Hello,

We sell hobby rocketry kits and need a new flying model rocket for people who have already built a simple one. It should look like a space cruiser: a wide engine section with three fins and three dummy side pods, a slim waist with some surface relief, then a wider section and a blunt nose. We expect to sell 2,000 a year.

It must fly on the standard 18 x 70 mm black-powder motors, A8-3, B6-4 and C6-5. These weigh 16 to 25 g, push with up to 14 N, and after a delay fire a small charge forwards. Their makers limit the lift-off mass, everything included, to 85 g on the A8-3 and 113 g on the C6-5. Users change the motor on the field, by hand and without tools. The rocket leaves from a 3.175 mm rod, 1 m long, and must slide on it freely.

Built, it may be 700 mm long and 200 mm across the fins, to fit our display case. We would like 40 m of height on the A8-3, 100 m on the B6-4 and 250 m on the C6-5. It must come down at no more than 6 m/s with everything tied together, fit to fly again. With the heaviest motor in, the centre of gravity must lie at least one body diameter ahead of the centre of pressure. Under the safety code the nose, body and fins must not be metal.

Our customers build at a table with glue, a craft knife and masking tape.

We are a small firm with a general workshop for wood, plastics, sheet and light metalwork, and a paint booth. Outside we use machinists, moulders, foundries, printers, sewing shops and the usual trade stockists. We cannot get balsa reliably; cedar is the lightest wood we stock.

Regards,
Product manager, rocketry kits

---

**What the smallest motor allows**

The A8-3 sets the design. Of its 85 g the motor takes about 16 g, and I allow 7 g for paint, glue, cords and wadding. That leaves 62 g for the pieces; they come to 61.7 g.

The loads are small but varied. Thrust peaks at 14 N. I take 1 bar as the peak of the ejection charge. On the 18 mm casing that is 254 mm² x 0.1 N/mm² = 25 N backwards, and on the 33 mm bore it is 855 mm² x 0.1 = 85 N forwards. I allow 20 N for the snatch when the cord runs out.

**Where the body comes apart**

The body is three spiral-wound paper tubes: a main tube 34 mm outside and 212 long, a waist 23.1 outside and 152 long, and a front tube 34 outside and 61 long. Two reducers join them.

It could part at the nose, with the parachute in the front tube. The gas would then have to pass both reducers and the 22 mm bore of the waist, and fill all that volume, before it reached the parachute. So it parts at the front of the main tube, where motor, wadding and parachute lie in one straight bore. Everything ahead of that joint is glued.

The sliding shoulder is 25 mm long with 0.2 mm of play on the diameter. A 6 mm band of masking tape at its far end takes up the play; the builder fits it to a pull of 2 to 5 N. At 5 N the joint opens at 5/855 = 0.006 N/mm², or 0.06 bar. A 1 N knock at the nose tip, 362 mm ahead of the joint, loads the tape with 362/21 = 17 N, and a shoulder half as long would load it with over 40 N.

**Light cones**

Solid cedar is the obvious choice for nose and reducers. The nose alone would be about 49 cm³ x 0.37 = 18 g, against 7 g for a polystyrene shell. The extra 11 g breaks the A8-3's limit. So the nose, the reducers, the pod cones and a base for the lower reducer are injection moulded in HIPS, with walls from 0.8 mm.

The base closes the lower reducer against the gas, keeps its rim round and carries the screw eye for the cords. The reducer's small end is shut too, so a leak past the base stops there.

**Holding a motor that kicks both ways**

A friction fit with tape would have to resist 25 N and be made anew for each flight. A screwed cap needs a threaded collar on the tube as well, two more pieces with not a gram to spare. I use a spring hook instead: a 2.5 x 0.9 mm steel strip (C45, hardened) along the outside of the motor tube, with both ends bent inwards 70.5 mm apart. The rear tab covers about 2.5 mm of the casing's end.

The last 31.8 mm of the strip are free. The ejection kick tips the rear tab, and a tipped tab is a ramp that lifts the strip. Without friction on the casing's end, the strip can hold at most 1.44 x E x I / L². At 0.46 mm thick that would be 1.44 x 205,000 x 0.0203 / 31.4² = 6 N, far below the 25 N. At 0.9 mm it is 1.44 x 205,000 x 0.152 / 31.8² = 44 N. The kick then lifts the tab about 1.1 mm of the 2.5 mm it covers, and it would slip off at about 33 N.

Lifting the tab 3 mm by hand takes 3 x 205,000 x 0.152 x 3 / 31.8³ = 8.7 N, at about 820 MPa. So the strip is tempered to 42 to 45 HRC, where it yields above 1,000 MPa. The motor tube stands 23.8 mm out of the tail, and the casing another 5.9 mm out of that, enough to grip once the hook is lifted.

Thrust goes through the front tab into a glued thrust ring, then through the motor tube, two card rings and a sleeve into the main tube. The sleeve spaces the rings and backs the tail under the rear half of the fin roots. Ahead of that, each tube edge pushes on a moulded step.

**Fins, pods and the rod between them**

The fins have a 70 mm root, a 38 mm tip and a 70 mm span. The leading edge is swept 45 degrees, which puts the tips 38 mm behind the tail and draws the centre of pressure back. They are 1.5 mm cedar. A 2 mm sheet would add 3 x 0.7 = 2.1 g, which is more than is left.

The pods sit midway between the fins on mounts 10 mm high, cut from 1 mm birch plywood with its outer grain running from body to pod. In 2 mm cedar with the grain lengthwise, a side push of 5 to 9 N on a pod could split them; with the grain the other way they would snap in the builder's fingers. The plywood weighs no more. The mounts' height lets the launch lug, 4.8 mm outside, lie in the corner between mount and body. A rod centred in its 3.8 mm bore passes the 34 mm tubes with 0.8 mm to spare.

Three cedar strips, 60 x 7 mm, give the waist its relief.

**Coming down on two cords**

About 80 g comes down. At 6 m/s that needs 2 x 0.78 / (1.2 x 0.75 x 36) = 0.048 m² of canopy. A streamer has far less drag for its area and would need several times as much film. Taken across its corners, a six-sided 300 mm parachute has about 0.06 m²; a 250 mm one has 0.041 and would fall too fast.

A 150 mm aramid cord, looped round the hook's front tab, bears the hot gas and ends about 20 mm inside the tube's mouth. From there 1,050 mm of elastic runs to the screw eye, so only the soft elastic rubs on the paper lip.

**Making 2,000 a year**

Tubes, sleeve, lug and thrust ring are bought in standard diameters and cut to length. The screw eye, cords and parachute are bought too.

Fins are cut from flat cedar sheet and mounts from plywood, so each has one thickness and square edges. The tunnels are sawn from strip and milled hollow underneath to fit the waist. The rings are die-cut, notch and rim in one stroke. The hook is bent soft, then hardened and tempered, and baked after zinc plating so that it doesn't turn brittle.

Nose, pod cones and base draw along their axis and have 0.6 degrees of draft. The reducers' moulds part through the axis instead, with a core that slides out of the large end. That leaves both shoulders straight outside, without draft, which the sliding one needs. Five moulds are a lot for this volume; I accept them for the mass.

**Building it**

1. Glue the fins to the main tube, then the pods on their mounts, then the lug.
2. Tie the elastic to the anchor cord, loop the cord on the hook, set the hook in the motor tube's slot, glue it down ahead of the rear ring's place and glue in the thrust ring. Slide front ring, sleeve and rear ring on from behind, so that none passes the cord. Fill the rear ring's notch over the hook with glue, because a strip that rocks there can let the motor go.
3. Pass the elastic through the main tube and push this mount into the glued tail in one movement. Glue in the pod cones.
4. Cement the base into the lower reducer and screw in the eye. Wind on the tape, then glue on the waist, its strips, the upper reducer, the front tube and the nose.
5. Tie the elastic and the parachute's lines to the eye, pack the parachute and push the upper section home.

**Check against the brief**

- Look: met. Wide tail with fins and pods, slim waist with raised strips, wide front, blunt nose.
- Length 700 mm: met, 612 from nose tip to fin tips.
- Width 200 mm: met, 174 across the circle of the fin tips.
- Lift-off mass on the A8-3, 85 g: to be tested. The sum is 61.7 + 7 + 16 = 84.7 g, so it must be painted thinly.
- Lift-off mass on the C6-5, 113 g: met, 61.7 + 7 + 25 = 94 g.
- Motors of 18 x 70 mm: met, with an 18.2 mm bore and 70.5 mm between the tabs.
- Motor change by hand: to be tested. The hook lifts at 8.7 N, which some fingers may find hard on a strip 2.5 mm wide.
- Rod: to be tested. There is 0.3 mm a side in the lug and at least 0.5 mm along the body when all is straight, but the play in the sliding joint lets the front tube rock 1.5 mm towards the rod, and a rocket hanging askew leans on it there too. If that drags, the lug must stand further out, on a strip.
- Heights: missed. I estimate 27 to 29 m, 70 to 80 m and 155 to 190 m, still to be flown. The wide body, pods and mass cost the height. Only a slimmer and lighter rocket would come nearer, and it would look less like a cruiser: would you rather have that, or accept these heights?
- Descent 6 m/s: to be tested, about 5.4 by the sum above.
- Everything tied together: to be tested. Hook, aramid, elastic and eye tie it. By the sum above the hook holds the 25 N kick without friction, but a pull on an oiled casing end has still to prove it.
- Fit to fly again: missed by the fins, on paper. Fin tips and pods take the landing. Half of the 80 g, stopped from the allowed 6 m/s in 20 mm of turf, pushes with 0.04 x 6² / (2 x 0.02) = 36 N. Sideways on the middle of a pod, 17 mm from the mount's root, that bends the plywood to 36 x 17 / (86 x 1² / 6) = 43 MPa, and birch plywood bears 60 or more along its outer grain. Drop tests must show whether the glue and the paper tube bear it too. Sideways on a fin tip, though, the same push makes 36 x 70 / (70 x 1.5² / 6) = 96 MPa, and cedar bears only about 50 along its grain. Thicker or shorter fins, and the grams for them, must be worked out before release.
- Stability, 34 mm: to be tested. I estimate about 80 mm.
- No metal in nose, body or fins: met. They are HIPS, card, cedar and birch plywood.
- Table-top building: met, with glue, knots, tape and a hand-turned screw eye.
- 2,000 a year: suits the processes; the moulds are not costed.

Weak spots remain. A landing on one end of a pod loads its mount unevenly and can still break it or crease the paper beneath. That stays open: if a mount breaks in the drop tests, the mounts need thicker plywood, and if the paper creases, the tube needs a card lining beneath them, with the mass saved elsewhere. The tape must be fitted by hand, and even then the nose can rock about 1.8 mm either way. The front tube is shut for good and carries nothing.

The fins hold up the release, and so does the hook's pull test, because a rocket that loses its motor can fall on someone without its parachute. The heights await your answer; the model that follows has the wide body, not a slimmer one.

design.py (build123d, millimetres) builds the pieces and their assembly, and ends with product, the parts list, where each made piece names the folder of its shop programs. Its other words: bodies: what moves as one, the first standing still; joins: how the copies of a body hold; joints: a tree, each at 0 in the pose drawn; holds_by: the pair that keeps a setting, or hand, or load; flexible: thin and springy; stops: copies that meet at the end of a range; couples: gears, screws, belts and cables; cables: drawn only; order: each copy with the way it comes from, and how far; show: about six seconds of the product at work; stands: false if it is held, hung or bolted down; comes_out: pulls right out; in_place: wound, tied or threaded where it sits; limbs: a latch, tab or flap that bends as part of its piece; yearly: how many are made in a year; spec: the ratings, loads, sizes and flows of such a product.

FILE: design.py
"""Flying model rocket for 18 mm motors: three fins, three side pods, parachute recovery."""
import math

from build123d import *


WOOD = "cedar"
PLY = "birch plywood"
PLASTIC = "HIPS"
PAPER = "card"
PLAY = 0.3  # on the diameter of a glued paper seat
SHOULDER_PLAY = 0.2  # on a moulded shoulder in its tube
TAPE_W, TAPE_GRIP = 6, 0.02  # tape fills that play where the body parts; the builder fits it to a pull of 2 to 5 N
TAPE_X = 1  # at the shoulder's far end, where it best keeps the upper section from rocking

# Spiral-wound paper tubes, in the trade's standard sizes ST-13, ST-8 and ST-5
BODY_D, MAIN_L, PAYLOAD_L = 34, 212, 61
MIDDLE_D, MIDDLE_L = 23.1, 152
POD_D, POD_L = 13.8, 105
BODY_BORE, MIDDLE_BORE, POD_BORE = 33, 22, 13.1
LUG_D, LUG_L, LUG_X = 4.8, 63, 16
LUG_BORE = 3.8  # runs on a 1/8 in (3.175 mm) launch rod

# Motor mount
MOTOR_TUBE_D, MOTOR_BORE = 19.3, 18.2  # ST-7: takes the standard 18 x 70 mm motor (A8-3, B6-4, C6-5)
MOTOR_OUT, RING_RECESS = 25.4, 1.6  # the tube behind the rear ring; that ring inside the tail
MOTOR_TUBE_L = 71
RING_T, SLEEVE_L, SLEEVE_WALL = 1.5, 32, 0.5
THRUST_L, THRUST_WALL = 6, 2.5
HOOK_W, HOOK_T, HOOK_ANGLE = 2.5, 0.9, 65  # thick enough to hold the ejection kick without friction
HOOK_GAP, HOOK_TAB = 70.5, 3.2  # between the tabs, for the 70 mm casing; their depth
HOOK_BEND, HOOK_CORNER = 0.9, 1  # a tight bend gives the casing little ramp; round corners spare the finger
NOTCH_W = 3  # for the hook, in the centering rings
SLOT_W, SLOT_L = 4.5, 2.2  # takes the front tab with the anchor cord looped round it
RING_BORE = MOTOR_TUBE_D + PLAY

# Fins, pod mounts and tunnels
FIN_T, MOUNT_T, SHEET = 1.5, 1, 2  # fins, plywood mounts, tunnels
FIN_ANGLES = (0, 120, 240)  # from the top toward -y
FIN_ROOT, FIN_TIP, FIN_SPAN, FIN_SWEEP = 70, 38, 70, 70
MOUNT_L, MOUNT_H, MOUNT_SLANT = 86, 10, 4
TUNNEL_L, TUNNEL_W, TUNNEL_BEVEL = 60, 7, 45
TUNNEL_X, TUNNEL_TURN = 53, 100  # from the middle tube's rear end; turned against the fins

# Moulded pieces
NOSE_L, NOSE_TIP = 73, 6
POD_CONE_L, POD_CONE_TIP = 26.5, 3
TAPER_L, TAPER_LAND = 38, 1
WALL, SHOULDER_WALL, FLOOR = 0.8, 0.85, 0.9
DRAFT, INSIDE_R = 0.6, 0.4
SHOULDER_L, SMALL_SHOULDER_L, POD_SHOULDER_L = 10, 13, 6  # glued in the wide, middle and pod tubes
SLIDE_L = 25  # the shoulder that blows out of the main tube: three quarters of its bore
END_DOME, END_FLAT, NECK_RUN = 1, 3, 1.5  # a reducer's shut small end; the inside's run into that shoulder
BASE_DOME, BASE_SPIGOT, BASE_PLAY = 5, 3, 0.1  # the base that shuts the lower reducer against the gas
BASE_INSET = 0.3  # its edge stays clear of the main tube
BOSS_D, BOSS_L, PILOT_D = 4, 6, 1.6  # for the screw eye

# Recovery
EYE_WIRE, EYE_BORE, EYE_SHANK, EYE_THREAD, EYE_TIP = 2, 5, 12, 8.4, 3.2  # screw eye 2 x 12
PACK_D, PACK_L, PACK_X, GORES = 27, 60, 85, 6  # the folded parachute
PACK_FILM = 0.6  # its 3 g of film, with the folded layers drawn as one
ANCHOR_L = 150  # ends inside the main tube, so that only the soft elastic bears on its lip
ELASTIC_L, SHROUD_L = 1050, 300
COIL_R = 12  # the elastic lies in loose turns

# Places along the axis, from the main tube's tail
BODY_R = BODY_D / 2
PLUG_D, SLIDE_D = BODY_BORE - PLAY, BODY_BORE - SHOULDER_PLAY
MOTOR_X = RING_RECESS - MOTOR_OUT
SLEEVE_X = RING_RECESS + RING_T
SLOT_END = MOTOR_TUBE_L - THRUST_L
THRUST_X = MOTOR_X + SLOT_END
HOOK_X = THRUST_X - HOOK_T - HOOK_GAP
POD_X = (MOUNT_L - POD_L) / 2
BASE_X = MAIN_L - SLIDE_L
EYE_X = BASE_X - BASE_DOME
MIDDLE_X = MAIN_L + TAPER_L
PAYLOAD_X = MIDDLE_X + MIDDLE_L + TAPER_L
NOSE_X = PAYLOAD_X + PAYLOAD_L

# Places round the axis
POD_ANGLES = [angle + 60 for angle in FIN_ANGLES]
POD_R = BODY_R + MOUNT_H + POD_D / 2
LUG_R = BODY_R + LUG_D / 2
LUG_ANGLE = POD_ANGLES[0] + math.degrees(math.asin((MOUNT_T + LUG_D) / 2 / LUG_R))
PACK_DROP = (BODY_BORE - PACK_D) / 2
AXIS_Z = (BODY_R + FIN_SPAN) / 2 + FIN_T / 2 * math.cos(math.radians(30))

FIN_OUTLINE = [(0, 0), (FIN_ROOT, 0), (FIN_ROOT - FIN_SWEEP, FIN_SPAN), (FIN_ROOT - FIN_SWEEP - FIN_TIP, FIN_SPAN)]
MOUNT_OUTLINE = [(0, 0), (MOUNT_L, 0), (MOUNT_L - MOUNT_SLANT, MOUNT_H), (MOUNT_SLANT, MOUNT_H)]
NOTCH_R = MOTOR_TUBE_D / 2 + HOOK_T + PLAY / 2
TUNNEL_BASE = math.sqrt(MIDDLE_D**2 - TUNNEL_W**2) / 2  # the strip's long edges, from the axis
SLOPE = math.tan(math.radians(DRAFT))
MOUTH_R = SLIDE_D / 2 - SHOULDER_WALL
REDUCER_TOP = TAPER_L + SMALL_SHOULDER_L
UP = (Align.CENTER, Align.CENTER, Align.MIN)
DOWN = (Align.CENTER, Align.CENTER, Align.MAX)


def tube(d, bore, length):
    with BuildPart() as piece:
        with BuildSketch():
            Circle(d / 2)
            Circle(bore / 2, mode=Mode.SUBTRACT)
        extrude(amount=length)
    return piece.part


def plate(outline, thickness):
    """A flat piece with its root along x."""
    with BuildPart() as piece:
        with BuildSketch():
            Polygon(*outline, align=None)
        extrude(amount=thickness / 2, both=True)
    return piece.part


def ogive(d, length, tip, shoulder):
    """A tangent ogive with a ball tip, on a shoulder whose half section runs from z = 0 down to the axis."""
    flank = ((length - tip) ** 2 + (d / 2) ** 2 - tip**2) / (d - 2 * tip)
    slope = math.asin((length - tip) / (flank - tip))
    blend = (tip * math.cos(slope), flank * math.sin(slope))
    with BuildPart() as body:
        with BuildSketch(Plane.XZ):
            with BuildLine():
                Polyline((d / 2, 0), *shoulder, (0, length))
                RadiusArc((0, length), blend, tip)
                RadiusArc(blend, (d / 2, 0), flank)
            make_face()
        revolve(axis=Axis.Z)
    return body.part


def cone(d, bore, length, tip, shoulder_l):
    """A shell with its step at z = 0, open at the end of its drafted shoulder."""
    seat, end = (bore - SHOULDER_PLAY) / 2, -shoulder_l
    edge = seat - shoulder_l * SLOPE
    mouth, depth = edge - SHOULDER_WALL, shoulder_l + length
    with BuildPart() as room:
        add(ogive(d - 2 * WALL, length - WALL, tip - WALL, [(d / 2 - WALL, end), (0, end)]))
        with Locations((0, 0, end)):
            Cone(mouth, mouth - depth * SLOPE, depth, align=UP, mode=Mode.INTERSECT)
    with BuildPart() as piece:
        add(ogive(d, length, tip, [(seat, 0), (edge, end), (0, end)]))
        add(room.part, mode=Mode.SUBTRACT)
    return piece.part


def reducer(shoulder_l):
    """A shell with its large step at z = 0, narrowing upward to a shut end. Both shoulders are straight outside."""
    large, small, top = SLIDE_D / 2, (MIDDLE_BORE - SHOULDER_PLAY) / 2, REDUCER_TOP + END_DOME
    taper = (BODY_R - MIDDLE_D / 2) / (TAPER_L - TAPER_LAND)
    inner = BODY_R + TAPER_LAND * taper - WALL * math.hypot(1, taper)  # the taper's inside, at z = 0
    knee = (inner - MOUTH_R + shoulder_l * SLOPE) / (taper - SLOPE)  # where the drafted bore meets it
    run, neck = TAPER_L - NECK_RUN, small - SHOULDER_WALL
    with BuildSketch() as room:
        Polygon((0, -shoulder_l), (MOUTH_R, -shoulder_l), (inner - knee * taper, knee), (inner - run * taper, run),
                (neck, TAPER_L - WALL / 2), (neck - SMALL_SHOULDER_L * SLOPE, REDUCER_TOP - FLOOR), (0, top - FLOOR), align=None)
        fillet(room.vertices().sort_by(Axis.Y)[-4:-1], INSIDE_R)
    with BuildPart() as piece:
        with BuildSketch(Plane.XZ):
            Polygon((0, -shoulder_l), (large, -shoulder_l), (large, 0), (BODY_R, 0), (BODY_R, TAPER_LAND),
                    (MIDDLE_D / 2, TAPER_L), (small, TAPER_L), (small, REDUCER_TOP), (END_FLAT / 2, top), (0, top), align=None)
            add(room.sketch, mode=Mode.SUBTRACT)
        revolve(axis=Axis.Z)
    return piece.part


def make_main_tube():
    return tube(BODY_D, BODY_BORE, MAIN_L)


def make_middle_tube():
    return tube(MIDDLE_D, MIDDLE_BORE, MIDDLE_L)


def make_payload_tube():
    return tube(BODY_D, BODY_BORE, PAYLOAD_L)


def make_pod_tube():
    return tube(POD_D, POD_BORE, POD_L)


def make_launch_lug():
    return tube(LUG_D, LUG_BORE, LUG_L)


def make_sleeve():
    return tube(PLUG_D, PLUG_D - 2 * SLEEVE_WALL, SLEEVE_L)


def make_thrust_ring():
    return tube(MOTOR_BORE - PLAY, MOTOR_BORE - PLAY - 2 * THRUST_WALL, THRUST_L)


def make_motor_tube():
    with BuildPart() as piece:
        add(tube(MOTOR_TUBE_D, MOTOR_BORE, MOTOR_TUBE_L))
        with Locations((0, MOTOR_BORE / 2, SLOT_END)):
            Box(SLOT_W, MOTOR_BORE / 2, SLOT_L, align=DOWN, mode=Mode.SUBTRACT)
    return piece.part


def make_centering_ring():
    with BuildPart() as piece:
        with BuildSketch():
            Circle(PLUG_D / 2)
            Circle(RING_BORE / 2, mode=Mode.SUBTRACT)
            Rectangle(NOTCH_W, NOTCH_R, align=(Align.CENTER, Align.MIN), mode=Mode.SUBTRACT)  # holds the hook down
        extrude(amount=RING_T)
    return piece.part


def make_motor_hook():
    """Lies on y = 0, with the rear tab's inner face at x = 0."""
    rear, front, back = -HOOK_T / 2, HOOK_GAP + HOOK_T / 2, HOOK_T / 2
    with BuildPart() as piece:
        with BuildSketch():
            with BuildLine():
                FilletPolyline((rear, -HOOK_TAB), (rear, back), (front, back), (front, -HOOK_TAB), radius=HOOK_BEND + back)
            trace(line_width=HOOK_T)
        extrude(amount=HOOK_W / 2, both=True)
        fillet(piece.edges().filter_by(Axis.X).group_by(Axis.Y)[0], HOOK_CORNER)
    return piece.part


def make_fin():
    return plate(FIN_OUTLINE, FIN_T)


def make_pod_mount():
    """The plywood's outer grain runs from body to pod."""
    return plate(MOUNT_OUTLINE, MOUNT_T)


def make_tunnel():
    run = SHEET * math.tan(math.radians(TUNNEL_BEVEL))
    with BuildPart() as piece:
        with BuildSketch():
            Polygon((0, 0), (TUNNEL_L, 0), (TUNNEL_L - run, SHEET), (run, SHEET), align=None)
        extrude(amount=TUNNEL_W / 2, both=True)
        with BuildSketch(Plane.YZ), Locations((-TUNNEL_BASE, 0)):
            Circle(MIDDLE_D / 2)  # hollowed to sit on the middle tube
        extrude(amount=TUNNEL_L, mode=Mode.SUBTRACT)
    return piece.part


def make_nose_cone():
    return cone(BODY_D, BODY_BORE, NOSE_L, NOSE_TIP, SHOULDER_L)


def make_pod_cone():
    return cone(POD_D, POD_BORE, POD_CONE_L, POD_CONE_TIP, POD_SHOULDER_L)


def make_upper_reducer():
    return reducer(SHOULDER_L)


def make_lower_reducer():
    return reducer(SLIDE_L)


def make_reducer_base():
    """Its flange lies on the reducer's rim at z = 0; the dome carries the screw eye's pull out to the spigot."""
    flange, spigot, boss = SLIDE_D / 2 - BASE_INSET, MOUTH_R - BASE_PLAY / 2, BOSS_D / 2
    lean, foot = BASE_SPIGOT * SLOPE, BASE_DOME - BOSS_L
    mouth = spigot - lean - SHOULDER_WALL
    roots = [(boss + BOSS_L * SLOPE, BASE_DOME - FLOOR), (mouth - lean, WALL / 2)]
    with BuildPart() as piece:
        with BuildSketch(Plane.XZ) as section:
            Polygon((0, BASE_DOME), (0, foot), (boss, foot), *roots, (mouth, -BASE_SPIGOT), (spigot - lean, -BASE_SPIGOT),
                    (spigot, 0), (flange, 0), (flange, FLOOR), (boss, BASE_DOME), align=None)
            fillet([section.vertices().sort_by_distance(root)[0] for root in roots], INSIDE_R)
        revolve(axis=Axis.Z)
        Hole(PILOT_D / 2)
    return piece.part


def make_shoulder_tape():
    adhesive = 0.02
    return tube(BODY_BORE + TAPE_GRIP, SLIDE_D + adhesive, TAPE_W)


EYE_BEND = (EYE_BORE + EYE_WIRE) / 2
EYE_FOOT = EYE_SHANK - EYE_THREAD + EYE_WIRE / 2


def make_screw_eye():
    gap = math.degrees(math.asin(0.8 * EYE_WIRE / EYE_BEND))
    with BuildPart() as piece:
        with Locations((0, 0, EYE_FOOT)):
            Cylinder(EYE_WIRE / 2, EYE_FOOT + EYE_THREAD - EYE_TIP, align=DOWN)
            Sphere(EYE_WIRE / 2)
        with Locations((0, 0, EYE_TIP - EYE_THREAD)):
            Cone(0.15, EYE_WIRE / 2, EYE_TIP, align=DOWN)
        with Locations(Location((0, 0, EYE_FOOT + EYE_BEND), (90, 0, 0))):
            Torus(EYE_BEND, EYE_WIRE / 2, major_angle=360 - gap, rotation=(0, 0, -90))
    return piece.part


def make_parachute():
    """The canopy as packed: one soft pleat for each gore, shut at the apex and open at the skirt, where the lines leave."""
    pleat = PACK_D / 5
    with BuildPart() as piece:
        with BuildSketch() as folds:
            Circle(pleat)
            with PolarLocations(PACK_D / 2 - pleat, GORES, start_angle=90):
                Circle(pleat)
        extrude(amount=PACK_L)
        with BuildSketch(Plane.XY.offset(PACK_FILM)):
            add(folds.sketch)
            offset(amount=-PACK_FILM)
        extrude(amount=PACK_L, mode=Mode.SUBTRACT)
    return piece.part


def radial(x, angle=0, r=0):
    """A place with its x along the rocket and its y outward."""
    return Pos(0, 0, AXIS_Z) * Rot(angle + 90, 0, 0) * Pos(x, r, 0)


def axial(x, angle=0, r=0):
    """The same place for a round piece, with its z toward the nose."""
    return radial(x, angle, r) * Rot(0, 90, 0)


def point(x, angle=0, r=0):
    return list(radial(x, angle, r).position)


def coil(start, end, turns):
    """The elastic's loose turns, by quarters, from the top of the tube."""
    return [["upper", point(start + (end - start) * k / (4 * turns), 90 * k, COIL_R),
             list(radial(0, 90 * k).z_axis.direction)] for k in range(4 * turns + 1)]


if __name__ == "__main__":
    fin, mount, pod_tube, pod_cone = make_fin(), make_pod_mount(), make_pod_tube(), make_pod_cone()
    ring, tunnel = make_centering_ring(), make_tunnel()
    assembly = Compound(children=[
        axial(0) * make_main_tube(),  # Main tube-1
        *[radial(0, a, BODY_R) * fin for a in FIN_ANGLES],  # Fin
        *[radial(0, a, BODY_R) * mount for a in POD_ANGLES],  # Pod mount
        *[axial(POD_X, a, POD_R) * pod_tube for a in POD_ANGLES],  # Pod tube
        *[axial(POD_X + POD_L, a, POD_R) * pod_cone for a in POD_ANGLES],  # Pod cone
        axial(LUG_X, LUG_ANGLE, LUG_R) * make_launch_lug(),  # Launch lug-1
        axial(SLEEVE_X) * make_sleeve(),  # Sleeve-1
        *[axial(x, HOOK_ANGLE) * ring for x in (RING_RECESS, SLEEVE_X + SLEEVE_L)],  # Centering ring
        axial(MOTOR_X, HOOK_ANGLE) * make_motor_tube(),  # Motor tube-1
        radial(HOOK_X, HOOK_ANGLE, MOTOR_TUBE_D / 2) * make_motor_hook(),  # Motor hook-1
        axial(THRUST_X, HOOK_ANGLE) * make_thrust_ring(),  # Thrust ring-1
        axial(PACK_X, 180, PACK_DROP) * make_parachute(),  # Parachute-1
        axial(EYE_X) * Rot(180, 0, 90) * make_screw_eye(),  # Screw eye-1
        axial(MAIN_L) * make_lower_reducer(),  # Lower reducer-1
        axial(BASE_X) * Rot(180, 0, 0) * make_reducer_base(),  # Reducer base-1
        axial(BASE_X + TAPE_X) * make_shoulder_tape(),  # Shoulder tape-1
        axial(MIDDLE_X) * make_middle_tube(),  # Middle tube-1
        *[radial(MIDDLE_X + TUNNEL_X, a + TUNNEL_TURN, TUNNEL_BASE) * tunnel for a in FIN_ANGLES],  # Tunnel
        axial(PAYLOAD_X) * Rot(180, 0, 0) * make_upper_reducer(),  # Upper reducer-1
        axial(PAYLOAD_X) * make_payload_tube(),  # Payload tube-1
        axial(NOSE_X) * make_nose_cone(),  # Nose cone-1
    ])

FORE, AFT = [1, 0, 0], [-1, 0, 0]
THREE = (1, 2, 3)
WHITE = "white plastic"
EJECT = ANCHOR_L + ELASTIC_L - round(EYE_X - THRUST_X)  # until the cords are straight
PULL_OUT = EJECT - SHROUD_L
HOOK_LIFT = 6  # degrees that free a motor
EYE_TIE = point(EYE_X - EYE_FOOT - 2 * EYE_BEND)
KNOT_X = PACK_X + PACK_L + 3
KNOT = ["booster", point(KNOT_X, 0, COIL_R), FORE]
HOOK_FREE = RING_RECESS - HOOK_X  # the leaf behind the rear ring


def made(name, material, finish="white paint"):
    return {name: {"folder": name.lower().replace(" ", "_"), "material": material, "finish": finish}}


def wound(name, kind, finish="white paint"):
    return {name: {"bought": f"spiral-wound paper {kind}", "material": PAPER, "finish": finish}}


def outward(angle):
    return list(radial(0, angle).y_axis.direction)


product = {
    "name": "Flying model rocket with three fins and three side pods",
    "yearly": 2000,
    # Motor, igniter and wadding are loaded for each flight and aren't in the kit; the wadding goes behind the parachute.
    "pieces": {
        **wound("Main tube", f"body tube ST-13, {BODY_D} x {BODY_BORE} x {MAIN_L}"),
        **wound("Middle tube", f"body tube ST-8, {MIDDLE_D} x {MIDDLE_BORE} x {MIDDLE_L}"),
        **wound("Payload tube", f"body tube ST-13, {BODY_D} x {BODY_BORE} x {PAYLOAD_L}"),
        **wound("Pod tube", f"body tube ST-5, {POD_D} x {POD_BORE} x {POD_L}"),
        **wound("Motor tube", f"motor tube ST-7 with hook slot, {MOTOR_TUBE_D} x {MOTOR_BORE} x {MOTOR_TUBE_L}"),
        **wound("Launch lug", f"launch lug for a 1/8 in rod, {LUG_D} x {LUG_BORE} x {LUG_L}"),
        **wound("Sleeve", f"coupler for ST-13, {SLEEVE_L} long", "card"),
        **wound("Thrust ring", f"thrust ring for ST-7, {THRUST_L} long", "card"),
        **made("Centering ring", PAPER), **made("Fin", WOOD), **made("Pod mount", PLY), **made("Tunnel", WOOD),
        **made("Nose cone", PLASTIC, WHITE), **made("Pod cone", PLASTIC, WHITE), **made("Upper reducer", PLASTIC, WHITE),
        **made("Lower reducer", PLASTIC, WHITE), **made("Reducer base", PLASTIC, WHITE),
        "Motor hook": {"folder": "motor_hook", "material": "steel C45", "finish": "zinc steel", "flexible": True},
        "Shoulder tape": {"bought": f"paper masking tape {TAPE_W} x 0.1 mm, one turn", "material": "card", "finish": "card", "grams": 0.1},
        "Screw eye": {"bought": "screw eye 2 x 12, eye 5, wood thread, zinc plated steel", "material": "zinc steel",
                      "finish": "zinc steel", "grams": 0.81,
                      "threads": [{"male": True, "d": EYE_WIRE, "pitch": -0.9, "from": [0, 0, -EYE_THREAD], "to": [0, 0, 0]}]},
        "Parachute": {"bought": "model rocket parachute 300 mm (12 in), polyethylene film, 3 shroud lines on 6 tape discs",
                      "material": "LDPE", "finish": "orange plastic", "grams": 3},
    },
    "bodies": {
        "booster": ["Main tube-1"],
        "upper": ["Lower reducer-1", "Reducer base-1", "Shoulder tape-1", "Screw eye-1", "Middle tube-1",
                  *[f"Tunnel-{k}" for k in THREE], "Upper reducer-1", "Payload tube-1", "Nose cone-1"],
        "parachute": ["Parachute-1"],
    },

    # Polystyrene cement on the mouldings, wood glue on the rest.
    # Fins, mounts, pods, lug and rings also get glue fillets, which aren't drawn
    "joins": [[a, b, "glue"] for a, b in [
        *[(f"Fin-{k}", "Main tube-1") for k in THREE],
        *[(f"Pod mount-{k}", "Main tube-1") for k in THREE],
        *[(f"Pod tube-{k}", f"Pod mount-{k}") for k in THREE],
        *[(f"Pod cone-{k}", f"Pod tube-{k}") for k in THREE],
        ("Launch lug-1", "Main tube-1"), ("Launch lug-1", "Pod mount-1"), ("Sleeve-1", "Main tube-1"),
        *[(f"Centering ring-{k}", other) for k in (1, 2) for other in ("Sleeve-1", "Motor tube-1", "Main tube-1")],
        ("Thrust ring-1", "Motor tube-1"), ("Motor hook-1", "Motor tube-1"),  # the hook only up to the rear ring, whose notch is filled over it
        ("Reducer base-1", "Lower reducer-1"), ("Screw eye-1", "Reducer base-1"), ("Shoulder tape-1", "Lower reducer-1"),
        ("Lower reducer-1", "Middle tube-1"), ("Upper reducer-1", "Middle tube-1"),
        *[(f"Tunnel-{k}", "Middle tube-1") for k in THREE],
        ("Upper reducer-1", "Payload tube-1"), ("Nose cone-1", "Payload tube-1"),  # this tube is styling, shut for good
    ]],
    "joints": [
        {"name": "eject", "type": "slide", "on": "booster", "moves": "upper", "at": point(MAIN_L), "axis": FORE,
         "range": [0, EJECT], "comes_out": True, "holds_by": ["Shoulder tape-1", "Main tube-1"]},
        {"name": "deploy", "type": "slide", "on": "booster", "moves": "parachute", "at": point(PACK_X), "axis": FORE,
         "range": [0, PULL_OUT], "comes_out": True},
    ],
    "couples": [{"follows": "deploy", "drive": "eject", "ratio": PULL_OUT / EJECT, "cable": True}],
    "stops": [{"joint": "eject", "at": 0, "between": ["Lower reducer-1", "Main tube-1"]}],
    "limbs": [{"name": "hook", "of": "Motor hook-1", "box": [[-2, -5, -HOOK_W], [HOOK_FREE, 2, HOOK_W]],
               "at": point(RING_RECESS, HOOK_ANGLE, (MOTOR_TUBE_D + HOOK_T) / 2), "axis": outward(HOOK_ANGLE - 90),
               "range": [0, HOOK_LIFT]}],

    "cables": [
        # Aramid anchor cord: from the hook's front tab, past the parachute, to the knot; no loop or knot is drawn
        {"d": 0.8, "finish": "yellow fabric", "through": [
            ["booster", point(THRUST_X - HOOK_BEND, HOOK_ANGLE - 10, NOTCH_R), FORE],
            ["booster", point(PACK_X, 0, BODY_R - 4), FORE], KNOT]},
        # Elastic shock cord: from the knot to the screw eye; a flat 3 mm braid that uncoils, drawn round and coiled
        {"d": 2, "finish": "white rubber", "through": [KNOT, *coil(KNOT_X + 3, KNOT_X + 21, 8), ["upper", EYE_TIE, FORE]]},
        # Shroud lines: from the canopy's corners to the screw eye; their length wound round the pack isn't drawn
        *[{"d": 0.5, "finish": "white fabric", "through": [
            ["parachute", list((axial(PACK_X + PACK_L, 180, PACK_DROP) * corner).position), FORE], ["upper", EYE_TIE, FORE]]}
          for corner in PolarLocations((PACK_D - PACK_FILM) / 2, GORES, start_angle=90)],
    ],
    "order": [
        {"put": ["Main tube-1"]},
        *[{"put": [f"Fin-{k}"], "from": outward(a), "travel": 20} for k, a in zip(THREE, FIN_ANGLES)],
        *[step for k, a in zip(THREE, POD_ANGLES) for step in (
            {"group": f"pod {k}", "steps": [
                {"put": [f"Pod tube-{k}"]},
                {"put": [f"Pod mount-{k}"], "from": outward(a + 180), "travel": 20}]},
            {"put": [f"@pod {k}"], "from": outward(a), "travel": 30})],
        {"put": ["Launch lug-1"], "from": AFT, "travel": 100},
        # The anchor cord goes on with the hook. Rings and sleeve come from behind, centred by the tube, and never pass the cord.
        {"group": "motor mount", "steps": [
            {"put": ["Motor tube-1"]},
            {"put": ["Motor hook-1"], "from": outward(HOOK_ANGLE), "travel": 10},
            {"put": ["Thrust ring-1"], "from": FORE, "travel": 15},
            {"put": ["Centering ring-2"], "from": AFT, "travel": 75},
            {"put": ["Sleeve-1"], "from": AFT, "travel": 75},
            {"put": ["Centering ring-1"], "from": AFT, "travel": 40}]},
        {"put": ["@motor mount"], "from": AFT, "travel": 100},
        {"put": [f"Pod cone-{k}" for k in THREE], "from": FORE, "travel": 20},
        {"group": "upper section", "steps": [
            {"put": ["Lower reducer-1"]},
            {"put": ["Reducer base-1"], "from": AFT, "travel": 10},
            {"put": ["Screw eye-1"], "from": AFT, "travel": 15},
            {"put": ["Shoulder tape-1"], "in_place": "wound"},
            {"put": ["Middle tube-1"], "from": FORE, "travel": 20},
            *[{"put": [f"Tunnel-{k}"], "from": outward(a + TUNNEL_TURN), "travel": 10} for k, a in zip(THREE, FIN_ANGLES)],
            {"put": ["Upper reducer-1"], "from": FORE, "travel": 20},
            {"put": ["Payload tube-1"], "from": FORE, "travel": 20},
            {"put": ["Nose cone-1"], "from": FORE, "travel": 20}]},
        {"put": ["Parachute-1"], "from": FORE, "travel": 135},
        {"put": ["@upper section"], "from": FORE, "travel": 50},
    ],
    "show": [
        {"move": {"hook": HOOK_LIFT}, "seconds": 0.7},
        {"move": {"hook": 0}, "seconds": 0.4},
        {"move": {"eject": SHROUD_L}, "seconds": 2.2},
        {"move": {"eject": SHROUD_L}, "seconds": 0.7},
        {"move": {"eject": 0}, "seconds": 2},
    ],
    "stands": False,
    "spec": {"size": [610, None, None], "grams": 62,  # 84.7 g at lift-off with paint, glue, cords, wadding and an A8-3
             "loads": [{"on": "Thrust ring-1", "newtons": 14, "way": FORE},  # a C6 motor's peak thrust
                       {"in": "Main tube-1", "bar": 1},  # the ejection charge's peak
                       {"on": "Motor hook-1", "newtons": 25, "way": AFT,  # the same, on the casing
                        "at": point(HOOK_X, HOOK_ANGLE, MOTOR_BORE / 2)},
                       {"on": "Screw eye-1", "newtons": 20, "way": AFT}]},  # the shock cord's snatch
}
